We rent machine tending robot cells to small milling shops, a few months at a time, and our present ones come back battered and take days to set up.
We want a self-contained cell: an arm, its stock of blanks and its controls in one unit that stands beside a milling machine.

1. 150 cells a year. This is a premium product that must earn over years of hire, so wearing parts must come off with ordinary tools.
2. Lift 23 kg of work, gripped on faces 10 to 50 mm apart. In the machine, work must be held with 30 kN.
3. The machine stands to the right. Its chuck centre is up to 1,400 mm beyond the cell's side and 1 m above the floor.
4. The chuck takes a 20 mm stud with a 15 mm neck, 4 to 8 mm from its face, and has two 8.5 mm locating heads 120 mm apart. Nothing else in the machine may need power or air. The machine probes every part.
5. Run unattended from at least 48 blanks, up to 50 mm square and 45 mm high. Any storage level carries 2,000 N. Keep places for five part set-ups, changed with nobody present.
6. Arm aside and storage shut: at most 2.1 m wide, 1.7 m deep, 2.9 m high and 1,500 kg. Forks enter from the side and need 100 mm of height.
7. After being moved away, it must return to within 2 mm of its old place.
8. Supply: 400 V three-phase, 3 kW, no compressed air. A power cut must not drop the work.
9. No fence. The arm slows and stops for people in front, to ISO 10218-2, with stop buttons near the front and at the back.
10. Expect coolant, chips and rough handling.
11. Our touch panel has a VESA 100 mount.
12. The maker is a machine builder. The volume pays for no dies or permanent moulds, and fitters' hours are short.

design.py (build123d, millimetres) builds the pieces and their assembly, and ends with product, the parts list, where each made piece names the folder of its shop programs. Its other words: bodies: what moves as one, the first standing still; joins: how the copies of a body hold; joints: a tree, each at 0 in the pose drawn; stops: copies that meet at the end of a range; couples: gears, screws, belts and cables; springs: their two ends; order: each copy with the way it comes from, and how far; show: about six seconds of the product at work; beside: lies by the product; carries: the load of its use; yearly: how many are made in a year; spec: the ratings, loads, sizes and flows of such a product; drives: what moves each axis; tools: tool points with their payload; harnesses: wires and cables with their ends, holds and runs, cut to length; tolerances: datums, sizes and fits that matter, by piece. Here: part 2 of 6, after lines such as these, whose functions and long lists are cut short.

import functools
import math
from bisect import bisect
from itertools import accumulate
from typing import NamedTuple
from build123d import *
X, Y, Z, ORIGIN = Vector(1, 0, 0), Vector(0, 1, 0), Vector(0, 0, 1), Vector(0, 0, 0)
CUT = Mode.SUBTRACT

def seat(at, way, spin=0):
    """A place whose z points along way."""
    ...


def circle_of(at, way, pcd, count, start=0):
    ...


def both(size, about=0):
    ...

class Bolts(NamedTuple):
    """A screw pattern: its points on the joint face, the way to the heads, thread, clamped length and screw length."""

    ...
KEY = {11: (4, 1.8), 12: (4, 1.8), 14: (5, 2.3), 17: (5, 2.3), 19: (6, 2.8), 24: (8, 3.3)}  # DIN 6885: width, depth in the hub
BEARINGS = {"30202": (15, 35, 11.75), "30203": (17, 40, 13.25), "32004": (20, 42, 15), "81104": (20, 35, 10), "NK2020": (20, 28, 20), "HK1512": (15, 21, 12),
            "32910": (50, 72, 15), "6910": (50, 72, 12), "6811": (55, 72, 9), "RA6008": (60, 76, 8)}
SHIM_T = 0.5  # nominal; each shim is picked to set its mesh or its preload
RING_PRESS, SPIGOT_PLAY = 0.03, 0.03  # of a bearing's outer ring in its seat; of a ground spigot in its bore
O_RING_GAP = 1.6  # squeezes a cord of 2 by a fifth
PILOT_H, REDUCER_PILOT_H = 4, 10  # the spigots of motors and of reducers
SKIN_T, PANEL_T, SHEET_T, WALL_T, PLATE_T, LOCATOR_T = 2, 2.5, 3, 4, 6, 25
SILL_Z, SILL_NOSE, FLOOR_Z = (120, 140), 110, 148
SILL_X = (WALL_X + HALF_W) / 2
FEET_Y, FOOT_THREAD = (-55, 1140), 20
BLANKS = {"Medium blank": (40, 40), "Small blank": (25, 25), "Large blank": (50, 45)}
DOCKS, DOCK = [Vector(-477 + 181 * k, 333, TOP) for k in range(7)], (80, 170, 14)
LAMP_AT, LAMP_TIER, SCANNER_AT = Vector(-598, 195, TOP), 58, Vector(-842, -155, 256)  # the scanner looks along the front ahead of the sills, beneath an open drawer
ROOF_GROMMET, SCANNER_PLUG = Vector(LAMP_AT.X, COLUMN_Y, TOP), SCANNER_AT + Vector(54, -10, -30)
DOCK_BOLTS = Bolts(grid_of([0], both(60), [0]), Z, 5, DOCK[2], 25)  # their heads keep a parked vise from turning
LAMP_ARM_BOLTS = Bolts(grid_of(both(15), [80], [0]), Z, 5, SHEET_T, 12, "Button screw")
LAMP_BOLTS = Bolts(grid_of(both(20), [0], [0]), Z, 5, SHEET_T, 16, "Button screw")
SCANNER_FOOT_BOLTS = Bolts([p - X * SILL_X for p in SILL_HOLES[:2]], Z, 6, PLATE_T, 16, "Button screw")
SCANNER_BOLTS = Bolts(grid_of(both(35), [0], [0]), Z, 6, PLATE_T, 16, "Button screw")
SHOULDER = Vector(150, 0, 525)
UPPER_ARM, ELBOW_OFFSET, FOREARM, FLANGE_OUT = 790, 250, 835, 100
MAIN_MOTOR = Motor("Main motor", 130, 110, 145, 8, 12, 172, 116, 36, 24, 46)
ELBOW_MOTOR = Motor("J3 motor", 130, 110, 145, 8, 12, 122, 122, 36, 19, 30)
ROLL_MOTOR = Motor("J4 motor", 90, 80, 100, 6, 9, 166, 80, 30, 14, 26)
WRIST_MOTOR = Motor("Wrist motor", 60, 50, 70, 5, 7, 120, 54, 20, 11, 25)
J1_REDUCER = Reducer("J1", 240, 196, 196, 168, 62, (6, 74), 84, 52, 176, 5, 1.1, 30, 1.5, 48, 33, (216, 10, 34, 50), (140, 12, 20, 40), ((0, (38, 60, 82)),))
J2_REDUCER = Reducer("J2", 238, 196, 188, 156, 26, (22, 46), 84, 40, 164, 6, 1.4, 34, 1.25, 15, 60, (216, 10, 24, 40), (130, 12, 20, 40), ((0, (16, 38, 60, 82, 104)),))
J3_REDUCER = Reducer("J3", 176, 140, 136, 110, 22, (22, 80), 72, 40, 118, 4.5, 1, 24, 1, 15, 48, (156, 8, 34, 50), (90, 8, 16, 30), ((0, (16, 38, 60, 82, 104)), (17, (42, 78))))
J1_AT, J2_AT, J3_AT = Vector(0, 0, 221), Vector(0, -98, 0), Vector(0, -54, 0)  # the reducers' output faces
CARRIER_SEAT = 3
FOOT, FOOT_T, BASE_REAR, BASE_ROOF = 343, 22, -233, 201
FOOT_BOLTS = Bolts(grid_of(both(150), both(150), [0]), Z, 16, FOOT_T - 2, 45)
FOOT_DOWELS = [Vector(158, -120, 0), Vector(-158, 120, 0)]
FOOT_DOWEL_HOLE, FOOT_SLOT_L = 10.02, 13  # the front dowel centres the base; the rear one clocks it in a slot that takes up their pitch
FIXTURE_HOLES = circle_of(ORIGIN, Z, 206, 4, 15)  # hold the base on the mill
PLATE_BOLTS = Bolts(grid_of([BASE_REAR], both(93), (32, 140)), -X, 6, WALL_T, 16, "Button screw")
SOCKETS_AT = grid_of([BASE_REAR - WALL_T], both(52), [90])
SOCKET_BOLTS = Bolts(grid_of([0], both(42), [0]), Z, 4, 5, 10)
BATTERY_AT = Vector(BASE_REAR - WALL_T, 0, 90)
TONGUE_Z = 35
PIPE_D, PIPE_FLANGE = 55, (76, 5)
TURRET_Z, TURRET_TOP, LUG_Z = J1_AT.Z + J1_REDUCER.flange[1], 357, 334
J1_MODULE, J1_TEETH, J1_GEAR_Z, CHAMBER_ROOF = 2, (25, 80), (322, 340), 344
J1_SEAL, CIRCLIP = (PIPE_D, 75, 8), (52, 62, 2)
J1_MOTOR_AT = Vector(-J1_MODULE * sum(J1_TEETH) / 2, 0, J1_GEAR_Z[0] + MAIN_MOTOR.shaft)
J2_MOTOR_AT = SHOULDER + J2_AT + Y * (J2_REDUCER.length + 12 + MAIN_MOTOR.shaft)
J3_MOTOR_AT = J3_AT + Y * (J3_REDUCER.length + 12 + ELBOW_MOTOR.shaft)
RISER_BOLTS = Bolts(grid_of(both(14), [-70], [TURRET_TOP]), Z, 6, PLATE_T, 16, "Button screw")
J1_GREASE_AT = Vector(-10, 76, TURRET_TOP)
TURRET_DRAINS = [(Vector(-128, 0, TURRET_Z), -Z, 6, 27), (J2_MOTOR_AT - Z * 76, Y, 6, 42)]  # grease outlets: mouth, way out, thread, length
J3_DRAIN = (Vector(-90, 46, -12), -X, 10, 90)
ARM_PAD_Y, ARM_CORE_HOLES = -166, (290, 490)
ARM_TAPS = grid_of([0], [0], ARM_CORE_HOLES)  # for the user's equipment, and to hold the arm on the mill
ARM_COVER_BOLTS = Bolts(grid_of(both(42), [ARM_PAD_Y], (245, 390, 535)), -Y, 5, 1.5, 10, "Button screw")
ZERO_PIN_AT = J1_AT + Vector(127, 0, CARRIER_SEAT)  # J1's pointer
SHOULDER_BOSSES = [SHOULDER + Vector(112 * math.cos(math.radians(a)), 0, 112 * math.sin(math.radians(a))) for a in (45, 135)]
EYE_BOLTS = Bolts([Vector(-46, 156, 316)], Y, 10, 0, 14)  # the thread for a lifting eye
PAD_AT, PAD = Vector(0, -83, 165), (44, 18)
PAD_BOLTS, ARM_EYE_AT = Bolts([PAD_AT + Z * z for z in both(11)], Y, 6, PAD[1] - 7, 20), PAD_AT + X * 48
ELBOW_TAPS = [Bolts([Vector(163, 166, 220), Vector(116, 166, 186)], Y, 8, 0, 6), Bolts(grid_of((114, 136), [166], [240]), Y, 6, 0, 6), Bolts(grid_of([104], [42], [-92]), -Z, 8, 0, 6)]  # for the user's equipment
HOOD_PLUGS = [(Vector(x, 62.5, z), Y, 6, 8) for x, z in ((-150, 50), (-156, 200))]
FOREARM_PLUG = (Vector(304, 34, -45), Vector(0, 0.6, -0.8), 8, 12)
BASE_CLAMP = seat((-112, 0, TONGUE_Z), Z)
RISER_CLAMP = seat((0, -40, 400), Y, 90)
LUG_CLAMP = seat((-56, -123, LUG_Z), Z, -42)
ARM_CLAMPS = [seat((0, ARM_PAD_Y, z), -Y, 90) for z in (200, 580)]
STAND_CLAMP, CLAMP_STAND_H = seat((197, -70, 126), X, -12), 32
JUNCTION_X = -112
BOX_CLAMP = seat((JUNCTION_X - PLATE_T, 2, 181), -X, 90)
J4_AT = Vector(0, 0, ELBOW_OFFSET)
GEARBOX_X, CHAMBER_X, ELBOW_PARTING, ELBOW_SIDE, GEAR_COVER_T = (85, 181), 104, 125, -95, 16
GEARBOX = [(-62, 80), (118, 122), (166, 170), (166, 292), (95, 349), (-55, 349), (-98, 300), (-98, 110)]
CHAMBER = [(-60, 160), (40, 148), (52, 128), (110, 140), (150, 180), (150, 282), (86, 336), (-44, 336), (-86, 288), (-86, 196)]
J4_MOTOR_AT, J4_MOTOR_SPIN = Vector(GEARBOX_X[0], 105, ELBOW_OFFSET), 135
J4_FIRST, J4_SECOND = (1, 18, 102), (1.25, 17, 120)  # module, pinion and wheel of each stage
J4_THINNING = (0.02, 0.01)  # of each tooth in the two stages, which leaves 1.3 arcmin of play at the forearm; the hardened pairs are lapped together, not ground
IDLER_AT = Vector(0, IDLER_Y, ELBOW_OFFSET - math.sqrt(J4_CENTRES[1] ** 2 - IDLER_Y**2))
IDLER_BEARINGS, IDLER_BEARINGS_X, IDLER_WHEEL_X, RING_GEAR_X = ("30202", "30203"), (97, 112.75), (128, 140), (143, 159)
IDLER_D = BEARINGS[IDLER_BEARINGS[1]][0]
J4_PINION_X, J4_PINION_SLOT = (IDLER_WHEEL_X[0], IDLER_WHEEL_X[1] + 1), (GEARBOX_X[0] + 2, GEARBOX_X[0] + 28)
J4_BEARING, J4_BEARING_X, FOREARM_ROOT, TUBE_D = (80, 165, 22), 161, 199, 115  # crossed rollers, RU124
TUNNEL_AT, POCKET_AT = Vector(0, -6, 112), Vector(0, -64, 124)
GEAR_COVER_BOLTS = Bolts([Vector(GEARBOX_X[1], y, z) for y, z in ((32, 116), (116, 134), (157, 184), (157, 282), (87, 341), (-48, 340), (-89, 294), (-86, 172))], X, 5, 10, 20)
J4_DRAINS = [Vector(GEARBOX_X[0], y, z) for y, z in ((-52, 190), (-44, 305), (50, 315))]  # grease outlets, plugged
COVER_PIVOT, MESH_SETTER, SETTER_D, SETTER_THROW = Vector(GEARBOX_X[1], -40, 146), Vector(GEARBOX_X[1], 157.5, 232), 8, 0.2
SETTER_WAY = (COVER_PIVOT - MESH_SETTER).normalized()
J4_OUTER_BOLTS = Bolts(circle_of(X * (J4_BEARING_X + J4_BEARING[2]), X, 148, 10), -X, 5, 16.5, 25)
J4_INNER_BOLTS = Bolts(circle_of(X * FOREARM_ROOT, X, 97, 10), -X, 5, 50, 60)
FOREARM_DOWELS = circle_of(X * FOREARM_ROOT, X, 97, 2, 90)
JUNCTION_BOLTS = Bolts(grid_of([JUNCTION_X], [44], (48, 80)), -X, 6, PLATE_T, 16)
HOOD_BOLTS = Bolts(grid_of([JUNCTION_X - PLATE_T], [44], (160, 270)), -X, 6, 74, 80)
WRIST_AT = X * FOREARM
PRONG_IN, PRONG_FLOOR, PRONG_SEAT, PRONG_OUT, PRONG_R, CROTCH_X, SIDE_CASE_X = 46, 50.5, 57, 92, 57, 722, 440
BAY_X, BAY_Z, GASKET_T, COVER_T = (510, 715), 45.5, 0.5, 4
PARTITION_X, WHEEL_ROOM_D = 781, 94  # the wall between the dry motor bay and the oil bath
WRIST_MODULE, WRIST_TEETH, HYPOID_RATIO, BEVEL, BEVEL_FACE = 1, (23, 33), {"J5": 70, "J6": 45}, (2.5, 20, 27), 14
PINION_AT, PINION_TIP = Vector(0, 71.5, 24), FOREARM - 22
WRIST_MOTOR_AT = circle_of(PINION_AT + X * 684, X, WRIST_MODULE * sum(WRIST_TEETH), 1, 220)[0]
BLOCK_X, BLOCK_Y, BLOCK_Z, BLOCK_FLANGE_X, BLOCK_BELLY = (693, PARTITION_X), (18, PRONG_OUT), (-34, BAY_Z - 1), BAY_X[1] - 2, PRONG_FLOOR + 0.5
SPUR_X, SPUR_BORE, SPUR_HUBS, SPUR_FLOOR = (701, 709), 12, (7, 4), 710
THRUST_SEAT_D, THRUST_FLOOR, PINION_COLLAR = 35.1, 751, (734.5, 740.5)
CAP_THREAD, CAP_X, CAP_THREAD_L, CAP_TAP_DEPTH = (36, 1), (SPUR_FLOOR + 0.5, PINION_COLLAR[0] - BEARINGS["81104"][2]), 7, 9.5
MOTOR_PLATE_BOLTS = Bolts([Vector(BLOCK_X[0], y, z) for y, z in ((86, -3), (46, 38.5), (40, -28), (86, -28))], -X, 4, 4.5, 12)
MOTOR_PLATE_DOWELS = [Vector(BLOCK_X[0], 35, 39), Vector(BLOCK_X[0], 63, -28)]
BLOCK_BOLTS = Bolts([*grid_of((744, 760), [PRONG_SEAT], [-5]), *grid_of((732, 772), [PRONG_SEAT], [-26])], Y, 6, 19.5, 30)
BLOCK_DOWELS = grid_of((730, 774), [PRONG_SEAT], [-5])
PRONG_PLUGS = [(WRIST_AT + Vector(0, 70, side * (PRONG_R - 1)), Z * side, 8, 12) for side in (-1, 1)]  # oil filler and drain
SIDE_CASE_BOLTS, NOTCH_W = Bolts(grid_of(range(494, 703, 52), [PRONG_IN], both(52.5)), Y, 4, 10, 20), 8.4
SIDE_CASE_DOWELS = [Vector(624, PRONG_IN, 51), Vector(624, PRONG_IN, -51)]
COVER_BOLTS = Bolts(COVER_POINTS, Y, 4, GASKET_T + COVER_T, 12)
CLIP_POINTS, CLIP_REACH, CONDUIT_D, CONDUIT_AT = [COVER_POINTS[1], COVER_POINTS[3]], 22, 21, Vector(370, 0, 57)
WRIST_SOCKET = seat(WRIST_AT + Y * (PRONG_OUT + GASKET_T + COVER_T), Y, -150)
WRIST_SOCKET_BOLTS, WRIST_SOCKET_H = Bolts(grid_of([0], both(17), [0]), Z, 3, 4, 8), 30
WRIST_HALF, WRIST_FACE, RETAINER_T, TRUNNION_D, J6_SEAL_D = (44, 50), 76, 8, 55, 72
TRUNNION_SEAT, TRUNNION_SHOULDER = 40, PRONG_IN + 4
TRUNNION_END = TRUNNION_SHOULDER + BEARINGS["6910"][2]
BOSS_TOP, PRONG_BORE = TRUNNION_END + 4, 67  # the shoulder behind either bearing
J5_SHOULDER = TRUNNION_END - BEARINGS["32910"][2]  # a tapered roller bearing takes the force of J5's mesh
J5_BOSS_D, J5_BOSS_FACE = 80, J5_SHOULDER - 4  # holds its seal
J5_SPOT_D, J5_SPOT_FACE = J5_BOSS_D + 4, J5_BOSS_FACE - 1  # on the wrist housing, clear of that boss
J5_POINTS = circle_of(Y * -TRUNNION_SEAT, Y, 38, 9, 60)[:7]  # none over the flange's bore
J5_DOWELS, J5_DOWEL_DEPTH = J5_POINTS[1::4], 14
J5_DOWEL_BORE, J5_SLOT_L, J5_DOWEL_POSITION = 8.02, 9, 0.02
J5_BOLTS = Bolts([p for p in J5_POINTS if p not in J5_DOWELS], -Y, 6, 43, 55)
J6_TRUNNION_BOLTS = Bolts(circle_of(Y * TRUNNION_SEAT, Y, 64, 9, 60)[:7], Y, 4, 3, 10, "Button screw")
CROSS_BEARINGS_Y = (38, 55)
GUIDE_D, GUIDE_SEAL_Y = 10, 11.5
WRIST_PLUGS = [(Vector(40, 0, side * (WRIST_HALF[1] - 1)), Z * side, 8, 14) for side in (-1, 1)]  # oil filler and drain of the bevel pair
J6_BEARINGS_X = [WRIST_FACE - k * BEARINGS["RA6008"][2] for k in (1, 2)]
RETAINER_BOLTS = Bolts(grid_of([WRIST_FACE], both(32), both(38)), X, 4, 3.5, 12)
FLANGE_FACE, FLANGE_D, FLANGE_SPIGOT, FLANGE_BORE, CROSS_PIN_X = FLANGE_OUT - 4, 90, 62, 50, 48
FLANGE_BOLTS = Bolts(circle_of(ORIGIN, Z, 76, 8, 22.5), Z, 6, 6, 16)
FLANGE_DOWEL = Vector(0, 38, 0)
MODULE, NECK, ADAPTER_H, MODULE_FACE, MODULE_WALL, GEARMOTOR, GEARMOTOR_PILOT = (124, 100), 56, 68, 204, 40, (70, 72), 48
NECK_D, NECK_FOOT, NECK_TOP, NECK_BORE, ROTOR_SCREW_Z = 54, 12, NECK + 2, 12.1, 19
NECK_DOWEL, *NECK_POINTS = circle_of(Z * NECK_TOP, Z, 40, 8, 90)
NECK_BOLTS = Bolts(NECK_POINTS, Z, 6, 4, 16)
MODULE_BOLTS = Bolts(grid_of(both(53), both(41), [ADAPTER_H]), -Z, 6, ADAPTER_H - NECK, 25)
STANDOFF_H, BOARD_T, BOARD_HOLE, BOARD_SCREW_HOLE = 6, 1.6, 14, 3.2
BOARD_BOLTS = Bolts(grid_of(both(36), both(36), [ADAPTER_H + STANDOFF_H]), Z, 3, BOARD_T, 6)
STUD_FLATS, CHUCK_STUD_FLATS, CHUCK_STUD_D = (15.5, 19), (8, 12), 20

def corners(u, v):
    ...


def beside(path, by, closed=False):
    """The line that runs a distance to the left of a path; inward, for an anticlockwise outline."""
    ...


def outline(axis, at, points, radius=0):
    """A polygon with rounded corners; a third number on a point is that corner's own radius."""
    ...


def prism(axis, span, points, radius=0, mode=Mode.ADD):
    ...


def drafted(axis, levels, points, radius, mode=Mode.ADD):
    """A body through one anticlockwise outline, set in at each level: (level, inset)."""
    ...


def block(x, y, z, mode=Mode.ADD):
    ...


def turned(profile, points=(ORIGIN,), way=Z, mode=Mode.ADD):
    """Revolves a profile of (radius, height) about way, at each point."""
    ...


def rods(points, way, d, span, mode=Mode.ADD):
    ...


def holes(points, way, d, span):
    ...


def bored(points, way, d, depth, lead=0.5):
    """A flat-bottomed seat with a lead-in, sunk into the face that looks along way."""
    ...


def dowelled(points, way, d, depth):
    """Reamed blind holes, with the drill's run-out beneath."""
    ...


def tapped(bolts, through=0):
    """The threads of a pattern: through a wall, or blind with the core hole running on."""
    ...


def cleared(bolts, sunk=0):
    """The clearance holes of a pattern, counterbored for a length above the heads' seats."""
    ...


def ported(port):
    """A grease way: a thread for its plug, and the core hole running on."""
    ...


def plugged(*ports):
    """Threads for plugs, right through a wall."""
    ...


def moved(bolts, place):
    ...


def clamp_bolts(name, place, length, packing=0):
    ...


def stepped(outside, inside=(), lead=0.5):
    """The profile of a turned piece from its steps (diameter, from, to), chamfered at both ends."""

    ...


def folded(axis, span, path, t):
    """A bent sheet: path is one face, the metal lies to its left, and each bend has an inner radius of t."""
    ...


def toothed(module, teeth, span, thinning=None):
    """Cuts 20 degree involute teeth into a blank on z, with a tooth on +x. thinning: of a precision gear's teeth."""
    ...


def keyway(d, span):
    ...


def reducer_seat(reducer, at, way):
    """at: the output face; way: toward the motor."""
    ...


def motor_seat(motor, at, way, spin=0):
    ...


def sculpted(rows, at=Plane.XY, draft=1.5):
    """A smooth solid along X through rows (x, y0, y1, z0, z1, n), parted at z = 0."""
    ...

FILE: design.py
def make_blank(name):
    side, high = BLANKS[name]
    with BuildPart() as part:
        block(both(side / 2), both(side / 2), (0, high))
    return part.part


def make_dock():
    with BuildPart() as part:
        prism("z", (0, DOCK[2]), corners(both(DOCK[0] / 2), both(DOCK[1] / 2)), 6)
        bored([Z * DOCK[2]], Z, CHUCK_STUD_D + 0.4, DOCK[2], 1)
        cleared(DOCK_BOLTS)
    return part.part


def make_lamp_arm():
    with BuildPart() as part:
        prism("z", (0, SHEET_T), corners(both(32), (-32, 96)), 8)
        cleared(LAMP_BOLTS)
        cleared(LAMP_ARM_BOLTS)
        holes([ORIGIN], Z, 18, (0, SHEET_T))
    return part.part


def make_scanner_bracket():
    """Its web leans back to the sill above the scanner's window, and so stays out of the field."""
    web, tip, (front, rear), top, sole = SCANNER_AT.X + 74, SCANNER_AT.X - 62, both(58, SCANNER_AT.Y), SCANNER_AT.Z, SILL_Z[1]
    toe, heel = both(39, FEET_Y[0])
    with BuildPart() as part:
        folded("y", (front, heel), [(tip, top), (web, top), (web, sole), (-SILL_X + 2, sole)], PLATE_T)
        prism("z", (0, 2 * top), [(tip, front, 45), (0, front), (0, 0), (web - 2 * PLATE_T, 0), (web - 2 * PLATE_T, rear), (tip, rear, 45)], mode=Mode.INTERSECT)
        prism("x", (tip, 0), [(front, sole), (toe, sole), (toe, sole + 26), (front, top - 46)], mode=CUT)
        prism("x", (tip, 0), [(heel, sole + 26), (heel, 2 * top), (rear, 2 * top), (rear, top - 20)], mode=CUT)
        holes([SCANNER_PLUG], X, 20, (0, 30))
        cleared(SCANNER_FOOT_BOLTS)
        cleared(moved(SCANNER_BOLTS, Pos(SCANNER_AT)))
    return part.part


# ================================================================ base and turret
@functools.cache
def base_body():
    top = J1_AT.Z + CARRIER_SEAT
    with BuildPart() as part:
        turned([(0, 0), (157, 0), (152, 110), (144, top - 10, 14), (133, top), (0, top)])
        loft([outline("z", z, corners(both(half), both(half)), r) for z, half, r in ((10, 167, 112), (125, 144, 138))])
        drafted("z", [(0, 0), (162, 4)], corners((BASE_REAR - 6, -60), both(107)), 8)  # connector housing
        drafted("z", [(0, 0), (FOOT_T, 0.8)], corners(both(FOOT / 2), both(FOOT / 2)), 14)
        fillet(part.edges(Select.NEW), 5)
    return part.part


@functools.cache
def base_room():
    with BuildPart() as part:
        turned([(0, -4), (143, -4), (131, BASE_ROOF, 16), (95, BASE_ROOF), (88, BASE_ROOF - 3), (0, BASE_ROOF - 3)])
        prism("x", (BASE_REAR - 10, -60), corners(both(83), (FOOT_T, 148)), 12)
    return part.part


def make_base():
    with BuildPart() as part:
        add(base_body())
        add(base_room(), mode=CUT)
        block((BASE_REAR - 10, BASE_REAR), both(FOOT / 2), (0, BASE_ROOF), CUT)
        holes([ORIGIN], Z, 190, (BASE_ROOF - 4, BASE_ROOF))
        bored([J1_AT + Z * CARRIER_SEAT], Z, J1_REDUCER.carrier + 0.04, CARRIER_SEAT)
        bored([J1_AT], Z, PIPE_FLANGE[0], PIPE_FLANGE[1])
        holes([ORIGIN], Z, 60, (BASE_ROOF, J1_AT.Z))
        cleared(J1_REDUCER.carrier_bolts(J1_AT))
        cleared(FOOT_BOLTS, 4)
        holes(FOOT_DOWELS[:1], Z, FOOT_DOWEL_HOLE, (0, FOOT_T))
        with BuildSketch(Plane(FOOT_DOWELS[1], x_dir=FOOT_DOWELS[0] - FOOT_DOWELS[1], z_dir=Z)):
            SlotOverall(FOOT_SLOT_L, FOOT_DOWEL_HOLE)
        extrude(amount=FOOT_T, mode=CUT)
        holes(FIXTURE_HOLES, Z, 9, (BASE_ROOF - 1, TURRET_Z))
        dowelled([ZERO_PIN_AT], Z, 6, 8)
        tapped(PLATE_BOLTS)
    return part.part


def make_connector_plate():
    span = (BASE_REAR - WALL_T, BASE_REAR)
    with BuildPart() as part:
        prism("x", span, corners(both(102), (12, 158)), 8)
        cleared(PLATE_BOLTS)
        for at in SOCKETS_AT:
            prism("x", span, corners(both(18, at.Y), both(33, at.Z)), 3, CUT)
        holes([BATTERY_AT], X, 20, (0, WALL_T))
        for at in (*SOCKETS_AT, BATTERY_AT):
            tapped(moved(SOCKET_BOLTS, seat(at, -X)), WALL_T)
    return part.part


def make_clamp_tongue():
    with BuildPart() as part:
        tip = BASE_CLAMP.position.X + 16
        prism("z", (TONGUE_Z - PLATE_T, TONGUE_Z), [(BASE_REAR, -32), (tip, -32, 5), (tip, 32, 5), (BASE_REAR, 32)])
        tapped(clamp_bolts("Trunk clamp", BASE_CLAMP, 60), PLATE_T)
    return part.part


def make_cable_pipe():
    foot, ledge, top = J1_AT.Z - PIPE_FLANGE[1], J1_AT.Z - O_RING_GAP, TURRET_TOP + 2
    with BuildPart() as part:
        turned(stepped([(PIPE_FLANGE[0] + 0.08, foot, ledge), (69.5, ledge, J1_AT.Z), (58, J1_AT.Z, J1_GEAR_Z[0]), (PIPE_D, J1_GEAR_Z[0], top)], [(49, foot, top)], 1))
        turned(corners((CIRCLIP[0] / 2, PIPE_D), (J1_GEAR_Z[1], J1_GEAR_Z[1] + CIRCLIP[2] + 0.15)), mode=CUT)  # DIN 471
    return part.part


TOWER = [(TURRET_Z, 30, 198, -64, 104, 5), (335, 36, 203, -58, 88, 5), (400, 46, 222, -53, 54, 5), (460, 50, 251, -51, 38, 5), (525, 50, 264, -49, 30, 5)]


@functools.cache
def turret_body():
    face = J2_AT.Y + J2_REDUCER.flange[1]
    with BuildPart() as part:
        turned([(0, TURRET_Z), (140, TURRET_Z), (146, TURRET_Z + 6), (146, 328, 10), (106, 332, 6), (100, TURRET_TOP), (0, TURRET_TOP)])
        turned([(0, TURRET_Z), (84, TURRET_Z), (90, TURRET_Z + 6), (90, 335, 20), (84, J1_MOTOR_AT.Z), (0, J1_MOTOR_AT.Z)], [X * J1_MOTOR_AT.X])
        fillet(part.edges(Select.NEW), 4)
        block((-38, 0), both(80), (TURRET_TOP, J1_MOTOR_AT.Z), CUT)
        prism("z", (TURRET_Z, LUG_Z), [(-96, -20), (-86, -146, 12), (-45, -149, 40), (-4, -146, 12), (6, -20)])
        turned([(0, face), (118, face), (120, 0), (116, 14, 30), (88, J2_MOTOR_AT.Y), (0, J2_MOTOR_AT.Y)], [SHOULDER], Y)
        add(sculpted(TOWER, Plane(ORIGIN, x_dir=Z, z_dir=Y)))
        fillet(part.edges(Select.NEW).filter_by_position(Axis.Z, TURRET_Z - 1, 380), 4)
        turned([(0, -14), (12, -14), (16, 0), (15, 22, 3), (0, 22)], SHOULDER_BOSSES, Y)
        turned([(0, -50), (17, -50), (15, 0, 2), (0, 0)], EYE_BOLTS.points, Y)
        drafted("y", [(-22, 4), (120, 0)], [(66, 362), (112, 362), (124, 336), (180, 336), (196, 402), (66, 402)], 8, CUT)
    return part.part


@functools.cache
def turret_rooms():
    """The gear chambers of J1 and J2, as cored."""
    with BuildPart() as below:
        turned([(0, TURRET_Z - 12), (91, TURRET_Z - 12), (90, CHAMBER_ROOF, 4), (0, CHAMBER_ROOF)])
    with BuildPart() as shoulder:
        turned([(0, -60), (95.5, -60), (95.5, -12), (90, 1), (50, 20), (0, 20)], [SHOULDER], Y)
    return below.part, shoulder.part


def make_turret():
    j2_face = SHOULDER + J2_AT + Y * J2_REDUCER.flange[1]
    with BuildPart() as part:
        add(turret_body())
        add(turret_rooms(), mode=CUT)
        reducer_seat(J1_REDUCER, J1_AT, Z)
        bored([Z * TURRET_TOP], Z, *J1_SEAL[1:], 0.3)
        holes([ORIGIN], Z, J1_SEAL[1] - 4, (J1_GEAR_Z[1], TURRET_TOP))
        motor_seat(MAIN_MOTOR, J1_MOTOR_AT, Z)
        holes([J1_MOTOR_AT], Z, 62, (-MAIN_MOTOR.shaft - 2, 0))
        tapped(RISER_BOLTS, 14)
        holes([J1_GREASE_AT], Z, 6, (-14, 0))
        tapped(clamp_bolts("Arm clamp", LUG_CLAMP, 50))
        holes([j2_face], Y, J2_REDUCER.d + 6, (-20, 0))
        reducer_seat(J2_REDUCER, SHOULDER + J2_AT, Y)
        holes([J2_MOTOR_AT], Y, 184, (0, 20))
        motor_seat(MAIN_MOTOR, J2_MOTOR_AT, Y)
        holes([J2_MOTOR_AT], Y, 46, (-30, 0))
        tapped(EYE_BOLTS)
        for port in TURRET_DRAINS:
            ported(port)
    return part.part


def make_j1_pinion():
    low, high = J1_GEAR_Z
    top = J1_MOTOR_AT.Z - 6
    with BuildPart() as part:
        turned(stepped([(J1_MODULE * (J1_TEETH[0] + 2), low, high), (42, high, top)], [(MAIN_MOTOR.shaft_d, low, top)]))
        toothed(J1_MODULE, J1_TEETH[0], J1_GEAR_Z)
        keyway(MAIN_MOTOR.shaft_d, (low, top))
        holes([Z * (high + 11)], -X, 6, (0, 21))
    return part.part


def make_riser_bracket():
    y = RISER_CLAMP.position.Y
    with BuildPart() as part:
        folded("x", both(29), [(y - 42, TURRET_TOP), (y, TURRET_TOP), (y, RISER_CLAMP.position.Z + 14)], PLATE_T)
        cleared(RISER_BOLTS)
        tapped(clamp_bolts("Trunk clamp", RISER_CLAMP, 60), PLATE_T)
    return part.part


# ================================================================ upper arm
BEAM = [(30, -156, -88, -112, 112, 3.5), (120, -160, -82, -102, 102, 3.5), (240, -162, -80, -86, 86, 3.5), (450, -162, -76, -70, 70, 3.5),
        (600, -159, -66, -66, 66, 3.5), (700, -128, -48, -68, 68, 3.5), (780, -94, -42, -72, 72, 3.5)]
BEAM_ROOM = [(136, -146, -96, -78, 78, 3), (240, -151, -91, -75, 75, 3.5), (450, -151, -87, -59, 59, 3.5), (590, -149, -79, -55, 55, 3.5), (686, -120, -64, -52, 52, 3)]
BEAM_PLANE = Plane(ORIGIN, x_dir=Z, z_dir=-X)
HUBS = [(J2_REDUCER, J2_AT), (J3_REDUCER, J3_AT + Z * UPPER_ARM)]


@functools.cache
def upper_arm_body():
    with BuildPart() as part:
        add(sculpted(BEAM, BEAM_PLANE))
        turned([(0, -78), (126, -78), (126, -140, 25), (100, ARM_PAD_Y), (0, ARM_PAD_Y)], way=Y)
        fillet(part.edges(Select.NEW), 12)
        turned([(0, -34), (92, -34), (90, -82, 25), (68, -104), (0, -104)], [Z * UPPER_ARM], Y)
        fillet(part.edges(Select.NEW), 12)
        prism("y", (ARM_PAD_Y, -125), [(-52, 180), (0, 170), (52, 180), (52, 598), (0, 608), (-52, 598)], 20)
        fillet(part.edges(Select.NEW), 4)
    return part.part


@functools.cache
def upper_arm_rooms():
    """The hollow of the beam, and the recesses on the inner and outer side of each hub, as cored."""
    with BuildPart() as beam:
        add(sculpted(BEAM_ROOM, BEAM_PLANE))
        rods(ARM_TAPS, Y, 50, (ARM_PAD_Y - 10, -120))
    recesses = [
        ([(0, -70), (119, -70), (119, -89, 3), (98, -89), (95, -92), (0, -92)], 0),
        ([(0, -121), (80, -121), (84, -176), (0, -176)], 0),
        ([(0, -26), (72, -26), (71, -48), (0, -48)], UPPER_ARM),
        ([(0, -73), (56, -73), (60, -130), (0, -130)], UPPER_ARM),
    ]
    rooms = [beam.part]
    for profile, z in recesses:
        with BuildPart() as recess:
            turned(profile, [Z * z], Y)
        rooms.append(recess.part)
    return rooms


def make_upper_arm():
    with BuildPart() as part:
        add(upper_arm_body())
        add(upper_arm_rooms(), mode=CUT)
        for reducer, at in HUBS:
            bolts = reducer.carrier_bolts(at, Y)
            holes([at], Y, reducer.nose + 4, (CARRIER_SEAT, 12))
            bored([at + Y * CARRIER_SEAT], Y, reducer.carrier + 0.04, CARRIER_SEAT)
            holes([at], -Y, reducer.carrier, (bolts.grip, bolts.grip + 4))
            cleared(bolts)
            holes([at], -Y, 40, (0, O_RING_GAP))
            holes([at], -Y, 6, (0, bolts.grip))  # grease nipple
        for place in ARM_CLAMPS:
            tapped(clamp_bolts("Arm clamp", place, 50), 22)
        tapped(ARM_COVER_BOLTS)
        holes(ARM_TAPS, Y, 8, (-100, -60))
        holes([PAD_AT], Y, 62, (0, 8))
        tapped(PAD_BOLTS, 18)
        holes([ARM_EYE_AT], Y, 12, (-24, 8))  # for a lifting eye
    return part.part


def make_stop_pad():
    with BuildPart() as part:
        prism("y", (PAD_AT.Y, PAD_AT.Y + PAD[1]), corners(both(PAD[0] / 2), both(PAD[0] / 2, PAD_AT.Z)), 5)
        cleared(PAD_BOLTS, PAD[1])
    return part.part


def make_arm_cover():
    y, crown = ARM_PAD_Y, ARM_PAD_Y - 38
    with BuildPart() as part:
        folded("z", (222, 558), [(51, y), (28, y), (22, crown), (-22, crown), (-28, y), (-51, y)], 1.5)
        cleared(ARM_COVER_BOLTS)
    return part.part


# ================================================================ elbow
@functools.cache
def elbow_body():
    rear, front = GEARBOX_X
    gusset = [(18, -92), (62, -92), (124, 62), (122, 150), (-66, 150), (-66, 96), (-28, 58)]
    ridge = [(-10, 95), (60, 111), (104, 122), (114, 150), (-60, 150), (-60, 102), (-40, 88)]
    with BuildPart() as part:
        drafted("x", [(rear, 1.2), (ELBOW_PARTING, 0), (front, 1.5)], GEARBOX, 22)
        drafted("x", [(-90, 5), (ELBOW_PARTING - 1, 0)], [(19, -91), (61, -91), (123, 62), (121, 103), (19, 103)], 6)
        loft([outline("x", x, points, 6) for x, points in ((95, beside(gusset, 0.8, True)), (ELBOW_PARTING, gusset), (front, ridge))], ruled=True)
        drafted("x", [(JUNCTION_X, 1), (-85, 0)], corners((29, 60), (32, 94)), 8)
    return part.part


@functools.cache
def elbow_rooms():
    """J4's gear chamber, the niche of the J3 motor, the cable tunnel and a pocket that lightens the corner."""
    with BuildPart() as chamber:
        drafted("x", [(CHAMBER_X, 2.5), (GEARBOX_X[1] + 6, 0)], CHAMBER, 14)
        turned([(0, CHAMBER_X), (30, CHAMBER_X), (28, IDLER_WHEEL_X[0] - 2), (0, IDLER_WHEEL_X[0] - 2)], [IDLER_AT], X, CUT)
    with BuildPart() as niche:
        prism("y", (J3_MOTOR_AT.Y + 3, 130), corners((-76, 98), (-110, 84)), 8)
        wide, narrow = [(30, -30), (72, -30), (108, 66), (108, 118), (26, 118)], [(26, 88), (62, 90), (90, 104), (92, 118), (26, 118)]
        loft([outline("x", x, points, 2.5) for x, points in ((94, [(66, -30), (72, -30), (108, 66), (108, 82), (66, 82)]), (104, wide), (ELBOW_PARTING, wide), (164, narrow))], ruled=True)
    with BuildPart() as tunnel:
        rods([TUNNEL_AT], X, 38, (GEARBOX_X[0] - 6, GEARBOX_X[1] + 6))
    with BuildPart() as pocket:
        rods([POCKET_AT], X, 36, (CHAMBER_X, GEARBOX_X[1] + 6))
    return chamber.part, niche.part, tunnel.part, pocket.part


def make_elbow_housing():
    j3_face, rear = J3_AT + Y * J3_REDUCER.flange[1], X * GEARBOX_X[0]
    (_, small, narrow), (_, large, wide) = (BEARINGS[name] for name in IDLER_BEARINGS)
    with BuildPart() as part:
        add(elbow_body())
        add(elbow_rooms(), mode=CUT)
        block(GEARBOX_X, (ELBOW_SIDE - 5, ELBOW_SIDE), (0, 2 * ELBOW_OFFSET), CUT)
        holes([j3_face], Y, J3_REDUCER.d + 2, (-12, 0))
        reducer_seat(J3_REDUCER, J3_AT, Y)
        prism("y", (J3_MOTOR_AT.Y, J3_MOTOR_AT.Y + 4), corners(both(68), both(68)), 10, CUT)
        motor_seat(ELBOW_MOTOR, J3_MOTOR_AT, Y)
        holes([J3_MOTOR_AT], Y, 40, (-30, 0))
        ported(J3_DRAIN)
        motor_seat(ROLL_MOTOR, J4_MOTOR_AT, -X, J4_MOTOR_SPIN)
        holes([J4_MOTOR_AT], X, 34, (0, 20))
        bored([J4_AT + rear], -X, 72, 8)
        holes([J4_AT + rear], X, 62, (0, 20))
        bored([IDLER_AT + rear], -X, small - RING_PRESS, IDLER_BEARINGS_X[0] + narrow - GEARBOX_X[0])
        bored([IDLER_AT + X * (IDLER_BEARINGS_X[1] + wide)], X, large - RING_PRESS, wide)
        holes([IDLER_AT], X, small - 5, (GEARBOX_X[0], IDLER_WHEEL_X[0]))
        holes(J4_DRAINS, X, 6, (0, CHAMBER_X - GEARBOX_X[0]))
        tapped(GEAR_COVER_BOLTS)
        dowelled([COVER_PIVOT, MESH_SETTER], X, 6, 8)
        for bolts in (JUNCTION_BOLTS, *ELBOW_TAPS):
            tapped(bolts)
    return part.part


def make_gear_cover():
    """It carries the J4 bearing and swings on its dowel, so that the eccentric pin in its slot sets the last mesh."""
    back, front = GEARBOX_X[1], GEARBOX_X[1] + GEAR_COVER_T
    with BuildPart() as part:
        prism("x", (back, front), [(max(y, ELBOW_SIDE), z) for y, z in beside(GEARBOX, 1.5, True)], 22)
        bored([J4_AT + X * back], -X, J4_BEARING[1] + 0.04, J4_BEARING_X + J4_BEARING[2] - back)
        bored([J4_AT + X * front], X, 130, GEAR_COVER_T)
        prism("x", (back, front), [(TUNNEL_AT.Y + 19 * s, z, r) for s, z, r in ((-1, 60, 0), (1, 60, 0), (1, 131, 18), (-1, 131, 18))], mode=CUT)
        cleared(GEAR_COVER_BOLTS, 6)
        holes([COVER_PIVOT], X, 6.02, (0, GEAR_COVER_T))
        with BuildSketch(Plane(MESH_SETTER, x_dir=SETTER_WAY, z_dir=X)):
            SlotOverall(SETTER_D + 2, SETTER_D + 0.02)
        extrude(amount=GEAR_COVER_T, mode=CUT)
        tapped(moved(J4_OUTER_BOLTS, Pos(J4_AT)), GEAR_COVER_T)
        tapped(clamp_bolts("Arm clamp", STAND_CLAMP, 80), GEAR_COVER_T)
        holes([J4_AT + Y * 125], X, 6, (back, front))  # grease nipple
    return part.part


def make_clamp_stand():
    with BuildPart() as part:
        block(both(12.5), both(27.5), (0, CLAMP_STAND_H))
        cleared(clamp_bolts("Arm clamp", Location(), 80))
    return part.part


def make_j4_pinion():
    module, teeth, _ = J4_FIRST
    d, rear, hub, span = ROLL_MOTOR.shaft_d, GEARBOX_X[0] + 7, GEARBOX_X[0] + 29.5, J4_PINION_X
    with BuildPart() as part:
        turned(stepped([(25, rear, hub), (15, hub, span[0]), (module * (teeth + 2), *span)]))
        bored([Z * rear], -Z, d, 20)
        toothed(module, teeth, span, J4_THINNING[0])
        prism("x", (0, d), corners(both(KEY[d][0] / 2), J4_PINION_SLOT), 2.49, CUT)
        holes([Z * (rear + 10)], -X, 5, (0, d))
    return part.part


def make_idler_shaft():
    module, teeth, _ = J4_SECOND
    d, (start, end), step = IDLER_D, IDLER_WHEEL_X, IDLER_BEARINGS_X[1] - 2
    with BuildPart() as part:
        turned(stepped([(BEARINGS[IDLER_BEARINGS[0]][0], IDLER_BEARINGS_X[0] + 0.5, step), (d, step, end), (module * (teeth + 2), end, RING_GEAR_X[1])]))
        toothed(module, teeth, (end, RING_GEAR_X[1]), J4_THINNING[1])
        prism("x", (d / 2 - 3, d), corners(both(KEY[d][0] / 2), (start - 2, end - 2)), 2.49, CUT)
        tapped(Bolts([Z * (IDLER_BEARINGS_X[0] + 0.5)], -Z, 6, 2.1, 12))
    return part.part


def make_idler_wheel():
    module, _, teeth = J4_FIRST
    d, (start, end) = IDLER_D, IDLER_WHEEL_X
    with BuildPart() as part:
        turned(stepped([(25, start - 2, start), (module * (teeth + 2), start, end)], [(d - 0.03, start - 2, end)]))
        toothed(module, teeth, IDLER_WHEEL_X, J4_THINNING[0])
        keyway(d, (start - 2, end))
    return part.part


def make_j4_wheel():
    module, _, teeth = J4_SECOND
    start, end = RING_GEAR_X
    with BuildPart() as part:
        turned(stepped([(module * (teeth + 2), start, end), (110, end, J4_BEARING_X), (J4_BEARING[0] - SPIGOT_PLAY, J4_BEARING_X, J4_BEARING_X + 6)], [(PIPE_D - 0.06, start, J4_BEARING_X + 6)]))
        toothed(module, teeth, RING_GEAR_X, J4_THINNING[1])
        cleared(moved(J4_INNER_BOLTS, seat(ORIGIN, X).inverse()), 6)
    return part.part


def make_forearm_pipe():
    span = (GEARBOX_X[0] - 4, J4_BEARING_X + 6)
    with BuildPart() as part:
        turned(stepped([(PIPE_D, *span)], [(FLANGE_BORE, *span)], 0.8))
    return part.part


def make_forearm_hub():
    """Centres the forearm in the J4 bearing and gives the lip seal a steel track."""
    shoulder = J4_BEARING_X + J4_BEARING[2]
    to_hub = seat(ORIGIN, X).inverse()
    with BuildPart() as part:
        turned(stepped([(J4_BEARING[0], shoulder - 8, shoulder), (TUBE_D, shoulder, FOREARM_ROOT)], [(66, shoulder - 8, FOREARM_ROOT)], 1))
        cleared(moved(J4_INNER_BOLTS, to_hub))
        dowelled([(to_hub * Pos(p)).position for p in FOREARM_DOWELS], Z, 6, 8)
    return part.part


JUNCTION, HOOD_WALL = corners((-36, 64), (26, 296)), 5


def make_junction_plate():
    span = (JUNCTION_X - PLATE_T, JUNCTION_X)
    with BuildPart() as part:
        prism("x", span, JUNCTION, 12)
        holes([TUNNEL_AT, J4_AT], X, 40, span)
        cleared(JUNCTION_BOLTS)
        tapped(HOOD_BOLTS, PLATE_T)
        tapped(clamp_bolts("Wrist clamp", BOX_CLAMP, 60), PLATE_T)
    return part.part


def hood_shape(w):
    """The hood's outside, set in by a wall of w."""
    (y0, z0), _, (y1, z1), _ = JUNCTION
    rows = [(0, 0, 0), (50 - w / 2, 2, 2), (56 - w, 2.3, 78 - w / 2), (70 - w / 2, 3, 100 + w), (82 - w, 12 - w / 2, 120 - w / 2)]  # depth, inset, nose
    with BuildPart() as part:
        loft([outline("x", JUNCTION_X - PLATE_T - d, corners((y0 + s + w, y1 - s - w), (z0 + nose + w, z1 - s - w)), 12 - w) for d, s, nose in rows], ruled=True)
    return part.part


@functools.cache
def hood_body():
    with BuildPart() as part:
        add(hood_shape(0))
        add(hood_shape(HOOD_WALL), mode=CUT)
        turned([(0, 0), (7.5, 0), (10, 78), (0, 78)], HOOD_BOLTS.points, -X)
    return part.part


def make_junction_hood():
    with BuildPart() as part:
        add(hood_body())
        cleared(HOOD_BOLTS, 10)
        plugged(*HOOD_PLUGS)
    return part.part


# ================================================================ forearm
FOREARM_ROWS = [(FOREARM_ROOT, -58, 58, -57.5, 57.5, 2), (290, -58, 58, -57, 57, 2), (395, -62, 56, -57, 57, 2.8), (455, -84, 60, -58, 58, 5),
                (520, -109, 66, -59, 59, 6), (700, -109, 66, -59, 59, 6), (FOREARM + 62, -109, 66, -58.5, 58.5, 6)]


def bay_edge(front, half=BAY_Z, radius=6):
    return [(BAY_X[0], -half, 18), (front, -half, radius), (front, half, radius), (BAY_X[0], half, 18)]

def prong_pocket(side):
    """The rooms of a prong as cored: the dry one of motor and pinion block, and beyond the partition the hypoid wheel's oil bath."""
    top = side * (PRONG_OUT + 8)
    with BuildPart(mode=Mode.PRIVATE) as room:
        prism("y", (side * 30, top), bay_edge(PARTITION_X - 2))
        block((BAY_X[1], PARTITION_X), (0, side * (PRONG_SEAT + 1.5)), both(PRONG_R), CUT)
        rods([WRIST_AT], Y * side, WHEEL_ROOM_D, (BOSS_TOP, abs(top)))
        rods([PINION_AT * side], X, 24, (PARTITION_X - 4, PINION_TIP + 3))
    return room.part


def prong_seats(side, bearing, mouth, shoulder):
    """What is machined in either prong; the seat of seal and bearing runs from its mouth to its shoulder."""
    turn, rear, r = Rot(90 - 90 * side, 0, 0), BAY_X[1] - 4, 4.2
    relief = [(PARTITION_X, BAY_Z + 3.5, r), (PARTITION_X - 7, BAY_Z + 3.5, r), (PARTITION_X - 14, BAY_Z, 0), (rear, BAY_Z, 0)]
    for floor, edge in ((PRONG_SEAT, -BAY_Z), (PRONG_FLOOR, PINION_AT.Z - 19.5)):
        prism("y", (side * floor, side * PRONG_OUT), [(x, side * z, corner) for x, z, corner in ((rear, edge, 0), (PARTITION_X, edge, r), *relief)], mode=CUT)
    bored([WRIST_AT + Y * side * mouth], Y * -side, BEARINGS[bearing][1], shoulder - mouth)
    holes([WRIST_AT], Y * side, PRONG_BORE, (shoulder, BOSS_TOP))
    tapped(moved(BLOCK_BOLTS, turn), PRONG_SEAT - PRONG_IN + 8)
    holes([(turn * Pos(p)).position for p in BLOCK_DOWELS], Y * side, 8, (PRONG_IN - PRONG_SEAT - 10, 0))
    tapped(moved(COVER_BOLTS, turn))
    plugged(*[((at.X, side * at.Y, at.Z), *rest) for at, *rest in PRONG_PLUGS])


@functools.cache
def forearm_body():
    with BuildPart() as part:
        add(sculpted(FOREARM_ROWS))
        prism("y", both(110), [(0, -70), (FOREARM - 40, -70), (FOREARM + PRONG_R, -46, 56), (FOREARM + PRONG_R, 46, 56), (FOREARM - 40, 70), (0, 70)], mode=Mode.INTERSECT)
    return part.part


@functools.cache
def forearm_rooms():
    """The bore with the motor bay and the prong's pocket, and the gap of the fork, into which J5's boss stands."""
    with BuildPart() as inside:
        turned([(0, FOREARM_ROOT - 8), (41, FOREARM_ROOT - 8), (41, 225), (49, 245), (49, 400), (39, 435), (39, BAY_X[0] + 20), (0, BAY_X[0] + 20)], way=X)
        add(prong_pocket(-1))
        prism("y", (-40, PRONG_IN + 4), bay_edge(BAY_X[1], radius=0))
    with BuildPart() as gap:
        prism("z", both(64), [(CROTCH_X, 75), (CROTCH_X, -PRONG_IN, 20), (FOREARM + 64, -PRONG_IN), (FOREARM + 64, 75)])
        r, foot = J5_BOSS_D / 2, J5_BOSS_D / 2 + 4
        turned([(0, J5_BOSS_FACE), (r, J5_BOSS_FACE), (r, PRONG_IN, 2.5), (foot, PRONG_IN), (foot, PRONG_IN + 1), (0, PRONG_IN + 1)], [WRIST_AT], -Y, CUT)
    return inside.part, gap.part


def make_forearm():
    with BuildPart() as part:
        add(forearm_body())
        add(forearm_rooms(), mode=CUT)
        block((SIDE_CASE_X - 2, FOREARM), (PRONG_IN, 80), both(70), CUT)
        block((FOREARM_ROOT, FOREARM + 70), (-110, -PRONG_OUT), both(70), CUT)
        prong_seats(-1, "32910", J5_BOSS_FACE, TRUNNION_END)
        tapped(SIDE_CASE_BOLTS)
        dowelled(SIDE_CASE_DOWELS, Y, 4, 6)
        tapped(J4_INNER_BOLTS)
        dowelled(FOREARM_DOWELS, -X, 6.02, 9)
        holes([CONDUIT_AT], Z, 16, (-16, 6))
        plugged(FOREARM_PLUG)
    return part.part


@functools.cache
def side_case_body():
    with BuildPart() as part:
        rows = [(PRONG_IN, 0, 0), (60, 0.5, 0.5), (PRONG_OUT, 1.5, 30)]  # level, inset, nose
        loft([outline("y", y, [(SIDE_CASE_X + nose, s - PRONG_R, 16), (FOREARM + PRONG_R - s, s - PRONG_R, PRONG_R - s - 1), (FOREARM + PRONG_R - s, PRONG_R - s, PRONG_R - s - 1), (SIDE_CASE_X + nose, PRONG_R - s, 16)]) for y, s, nose in rows], ruled=True)
    return part.part


def make_side_case():
    """The screwed-on prong, which holds the J6 drive."""
    with BuildPart() as part:
        add(side_case_body())
        add(prong_pocket(1), mode=CUT)
        prong_seats(1, "6910", PRONG_IN, TRUNNION_END + SHIM_T)
        cleared(SIDE_CASE_BOLTS)
        for p in SIDE_CASE_BOLTS.points:  # the heads lie in open notches, outside the gasket's land
            reach = sorted(p.Z + math.copysign(1, p.Z) * z for z in (-NOTCH_W / 2, 12))
            prism("y", (PRONG_IN + SIDE_CASE_BOLTS.grip, PRONG_OUT), corners(both(NOTCH_W / 2, p.X), reach), NOTCH_W / 2 - 0.1, CUT)
        dowelled(SIDE_CASE_DOWELS, -Y, 4.02, 7)
    return part.part


COVER_EDGE = [(497, -38, 10), (528, -55, 20), (FOREARM + 55, -55, 54), (FOREARM + 55, 55, 54), (528, 55, 20), (497, 38, 10)]


def make_j5_cover():
    with BuildPart() as part:
        prism("y", (PRONG_OUT + GASKET_T, PRONG_OUT + GASKET_T + COVER_T), COVER_EDGE)
        cleared(COVER_BOLTS)
    return part.part


def make_j6_cover():
    with BuildPart() as part:
        add(make_j5_cover())
        holes([WRIST_SOCKET.position], Y, GUIDE_D + 0.02, (-COVER_T, 0))
        tapped(moved(WRIST_SOCKET_BOLTS, WRIST_SOCKET), COVER_T)
    return part.part


def make_cover_gasket():  # drawn before the cover's screws squeeze it
    span = (PRONG_OUT, PRONG_OUT + GASKET_T)
    with BuildPart() as part:
        prism("y", span, COVER_EDGE)
        prism("y", span, bay_edge(PARTITION_X + 0.5, BAY_Z - 0.5, 1), mode=CUT)
        holes([WRIST_AT], Y, WHEEL_ROOM_D - 1, span)
        cleared(COVER_BOLTS)
    return part.part


def make_pinion_block():
    """The closed case of the spur pair and the hypoid pinion's bearings; its nose seals against the partition, and the bath's oil comes in there."""
    (rear, nose), (_, needles, width) = BLOCK_X, BEARINGS["NK2020"]
    belly, step = BLOCK_BELLY, PINION_AT.Z - 15
    with BuildPart() as part:
        block((rear, BLOCK_FLANGE_X), BLOCK_Y, BLOCK_Z)
        block(BLOCK_X, (belly, PRONG_OUT), BLOCK_Z)
        prism("y", (belly, PRONG_SEAT), [(BLOCK_FLANGE_X, BLOCK_Z[0]), (nose, BLOCK_Z[0]), (nose, step), (BLOCK_FLANGE_X, step, 9.2)], mode=CUT)
        for at, teeth in zip((WRIST_MOTOR_AT, PINION_AT), WRIST_TEETH):
            holes([(0, at.Y, at.Z)], X, WRIST_MODULE * (teeth + 2) + 1.5, (rear, SPUR_FLOOR))
        holes([PINION_AT], X, CAP_THREAD[0], (SPUR_FLOOR, SPUR_FLOOR + CAP_TAP_DEPTH))
        holes([PINION_AT], X, THRUST_SEAT_D, (SPUR_FLOOR, THRUST_FLOOR))
        holes([PINION_AT], X, 35, (nose - O_RING_GAP, nose))
        bored([PINION_AT + X * (nose - O_RING_GAP)], X, needles - RING_PRESS, width)
        holes([PINION_AT], X, needles - 4, BLOCK_X)
        cleared(BLOCK_BOLTS, PRONG_OUT - PRONG_SEAT - BLOCK_BOLTS.grip)
        holes(BLOCK_DOWELS, Y, 8.02, (0, PRONG_OUT - PRONG_SEAT))
        tapped(MOTOR_PLATE_BOLTS)
        dowelled(MOTOR_PLATE_DOWELS, -X, 4, 6)
    return part.part


def make_bearing_cap():
    """Screwed in by a pin spanner, it preloads the two thrust bearings against the pinion's collar."""
    (rear, front), relief = CAP_X, CAP_X[0] + CAP_THREAD_L
    with BuildPart() as part:
        turned(stepped([(CAP_THREAD[0], rear, relief), (34, relief, relief + 2.5), (THRUST_SEAT_D - 0.03, relief + 2.5, front)], [(BEARINGS["HK1512"][1] - RING_PRESS, rear, front)]))
        holes(circle_of(Z * rear, Z, 28, 2), Z, 3, (0, 4))
    return part.part


def make_motor_plate():
    """The lid of the pinion block, dowelled to it."""
    span = (WRIST_MOTOR_AT.X, BLOCK_X[0])
    t = span[1] - span[0]
    with BuildPart() as part:
        prism("x", span, corners(BLOCK_Y, BLOCK_Z), 3)
        bored([WRIST_MOTOR_AT], -X, WRIST_MOTOR.pilot + 0.04, PILOT_H + O_RING_GAP)
        holes([WRIST_MOTOR_AT], X, 27, (0, t))
        tapped(WRIST_MOTOR.bolts(WRIST_MOTOR_AT, -X), t)
        cleared(MOTOR_PLATE_BOLTS, t - MOTOR_PLATE_BOLTS.grip)
        holes(MOTOR_PLATE_DOWELS, -X, 4.02, (0, t))
    return part.part


def wrist_gear(teeth, bore, hub):
    start, end = SPUR_X
    turned(stepped([(20, start - hub, start), (WRIST_MODULE * (teeth + 2), start, end)], [(bore, start - hub, end)], 0.4))
    toothed(WRIST_MODULE, teeth, SPUR_X)
    keyway(bore, (start - hub, end))


def make_wrist_pinion():
    with BuildPart() as part:
        wrist_gear(WRIST_TEETH[0], WRIST_MOTOR.shaft_d, SPUR_HUBS[0])
        holes([Z * (SPUR_X[0] - SPUR_HUBS[0] / 2)], -X, 4, (0, 11))
    return part.part


def make_wrist_wheel():
    with BuildPart() as part:
        wrist_gear(WRIST_TEETH[1], SPUR_BORE, SPUR_HUBS[1])
    return part.part


def make_wire_guide():
    """A fixed tube that leads the tool's wires dry through J6's oil bath and cross shaft; the socket clamps its collar."""
    tip = GUIDE_SEAL_Y - 0.5 - WRIST_SOCKET.position.Y
    with BuildPart() as part:
        turned(stepped([(GUIDE_D - 0.02, tip, 0), (14, 0, 2)], [(8, tip, 2)], 0.3))
    return part.part


# ================================================================ wrist
WRIST_EDGE = corners(both(WRIST_HALF[0]), both(WRIST_HALF[1]))


@functools.cache
def wrist_body():
    with BuildPart() as part:
        drafted("x", [(-48, 2.4), (WRIST_FACE, 0)], WRIST_EDGE, 16)
        fillet(part.faces().sort_by(Axis.X)[0].edges(), 14)
    return part.part


@functools.cache
def wrist_room():
    with BuildPart() as part:
        turned([(0, -22), (19, -22, 3), (20, 14), (27, 14), (36, 19), (36, WRIST_FACE + 4), (0, WRIST_FACE + 4)], way=X)
    return part.part


def make_wrist_housing():
    with BuildPart() as part:
        add(wrist_body())
        add(wrist_room(), mode=CUT)
        bored([X * WRIST_FACE], X, BEARINGS["RA6008"][1], WRIST_FACE - J6_BEARINGS_X[1])
        holes([ORIGIN], -Y, J5_SPOT_D, (J5_SPOT_FACE, PRONG_IN))
        holes([ORIGIN], -Y, TRUNNION_D, (TRUNNION_SEAT, PRONG_IN))
        holes([ORIGIN], Y, 75, (TRUNNION_SEAT, PRONG_IN))
        holes([ORIGIN], Y, TRUNNION_D, (12, PRONG_IN))
        dowelled([X * -22], X, 12, 12)
        dowelled(J5_DOWELS, -Y, 8, J5_DOWEL_DEPTH)
        plugged(*WRIST_PLUGS)
        for bolts in (J5_BOLTS, J6_TRUNNION_BOLTS, RETAINER_BOLTS):
            tapped(bolts)
    return part.part


def seal_lead_in(shoulder):
    r = TRUNNION_D / 2
    turned([(r - 0.5, shoulder), (r + 0.5, shoulder - 1), (r + 0.5, shoulder)], mode=CUT)


def j5_holes(sunk=0, slots=False):
    """The screws and the two dowels that run from J5's wheel through shim and trunnion into the wrist housing.
    The wheel is centred by its spigot, and has slots along the dowels' line: their flanks take the torque, their length the scatter of the pitch."""
    to_axis = seat(ORIGIN, -Y).inverse()
    first, second = ((to_axis * Pos(p)).position for p in J5_DOWELS)
    cleared(moved(J5_BOLTS, to_axis), sunk)
    if not slots:
        return holes([first, second], Z, J5_DOWEL_BORE, (0, PRONG_OUT))
    with BuildSketch(Plane((first + second) / 2, x_dir=second - first, z_dir=Z), mode=Mode.PRIVATE) as pair:
        with GridLocations((second - first).length, 0, 2, 1):
            SlotOverall(J5_SLOT_L, J5_DOWEL_BORE)
    extrude(pair.sketch, PRONG_OUT, dir=Z, mode=CUT)


def make_j5_trunnion():
    with BuildPart() as part:
        turned(stepped([(TRUNNION_D - 0.03, TRUNNION_SEAT, J5_SHOULDER), (BEARINGS["32910"][0], J5_SHOULDER, TRUNNION_END)], [(16, TRUNNION_SEAT, TRUNNION_END)]))
        seal_lead_in(J5_SHOULDER)
        j5_holes()
    return part.part


def make_j5_shim():
    span, to_axis = (TRUNNION_END, TRUNNION_END + SHIM_T), seat(ORIGIN, -Y).inverse()
    with BuildPart() as part:
        turned(corners((8.2, TRUNNION_D / 2), span))
        holes([(to_axis * Pos(p)).position for p in J5_POINTS], Z, 8.4, (0, PRONG_OUT))
    return part.part


def make_bearing_shim():
    """Lies behind the side case's bearing, and preloads it against the tapered one in the other prong."""
    with BuildPart() as part:
        turned(corners((PRONG_BORE / 2, BEARINGS["6910"][1] / 2 - 0.1), (TRUNNION_END, TRUNNION_END + SHIM_T)))
    return part.part


def make_j6_trunnion():
    (_, bore, width), (near, far), face = BEARINGS["32004"], CROSS_BEARINGS_Y, PRONG_IN - 0.5
    outside = [(TRUNNION_D - 0.03, near, TRUNNION_SEAT), (74, TRUNNION_SEAT, face), (TRUNNION_D, face, TRUNNION_SHOULDER), (BEARINGS["6910"][0], TRUNNION_SHOULDER, far + width)]
    with BuildPart() as part:
        turned(stepped(outside, [(bore - RING_PRESS, near, near + width), (bore - 5, near + width, far), (bore - RING_PRESS, far, far + width)]))
        seal_lead_in(TRUNNION_SHOULDER)
        cleared(moved(J6_TRUNNION_BOLTS, seat(ORIGIN, Y).inverse()), face - TRUNNION_SEAT - J6_TRUNNION_BOLTS.grip)
    return part.part


def make_retainer():
    with BuildPart() as part:
        prism("x", (WRIST_FACE, WRIST_FACE + RETAINER_T), WRIST_EDGE, 16)
        bored([X * (WRIST_FACE + RETAINER_T)], X, J6_SEAL_D, RETAINER_T)
        cleared(RETAINER_BOLTS, 5)
    return part.part


def make_flange():
    rear, disc = 34, WRIST_FACE + RETAINER_T + 1
    with BuildPart() as part:
        turned(stepped([(BEARINGS["RA6008"][0], rear, WRIST_FACE), (65, WRIST_FACE, disc), (FLANGE_D, disc, FLANGE_FACE), (FLANGE_SPIGOT - 0.03, FLANGE_FACE, FLANGE_OUT)], [(FLANGE_BORE, rear, FLANGE_OUT)], 0.4))
        tapped(moved(FLANGE_BOLTS, Pos(0, 0, FLANGE_FACE)), FLANGE_FACE - disc)
        tapped(Bolts(circle_of(Z * FLANGE_OUT, Z, 56, 8, 22.5), Z, 4, 0, 6))
        holes([FLANGE_DOWEL], Z, 6, (disc, FLANGE_FACE))
        holes([Z * CROSS_PIN_X], X, 5, both(40))
    return part.part


def make_slip_ring_holder():
    with BuildPart() as part:
        turned(stepped([(11.95, -34, -20), (33, -20, 12), (28, 12, 62)]))
        turned([(0, -14), (10, -8), (10, 40), (11, 40), (11, 61.5), (11.5, 62), (0, 62)], mode=CUT)
        holes([ORIGIN], X, GUIDE_D + 1, (0, 17))
        holes([ORIGIN], X, 14, (GUIDE_SEAL_Y, 17))
    return part.part


# ================================================================ gripping module and vise
MODULE_EDGE = corners(both(MODULE[0] / 2), both(MODULE[1] / 2))


def make_tool_neck():
    """Its waist passes the forearm at the ends of J5's range."""
    recess = FLANGE_OUT - FLANGE_FACE + 0.5
    with BuildPart() as part:
        turned(stepped([(FLANGE_D, 0, NECK_FOOT), (NECK_D - 0.03, NECK_FOOT, NECK_TOP)], [(FLANGE_SPIGOT, 0, recess), (NECK_BORE, recess, NECK_TOP)]))
        cleared(FLANGE_BOLTS, NECK_FOOT - FLANGE_BOLTS.grip)
        holes([FLANGE_DOWEL], Z, 6.02, (0, NECK_FOOT))
        tapped(NECK_BOLTS)
        dowelled([NECK_DOWEL], Z, 6, 8)
        holes([Z * ROTOR_SCREW_Z], -Y, 6, (0, NECK_D / 2))
    return part.part


def make_adapter():
    with BuildPart() as part:
        prism("z", (NECK, ADAPTER_H), MODULE_EDGE, 9)
        bored([Z * NECK], -Z, NECK_D, NECK_TOP - NECK)
        holes([ORIGIN], Z, 13, (NECK, ADAPTER_H))
        cleared(NECK_BOLTS, 6)
        holes([NECK_DOWEL], Z, 6.02, (0, ADAPTER_H - NECK_TOP))
        cleared(MODULE_BOLTS)
        tapped(moved(BOARD_BOLTS._replace(grip=0), Pos(0, 0, -STANDOFF_H)))
    return part.part
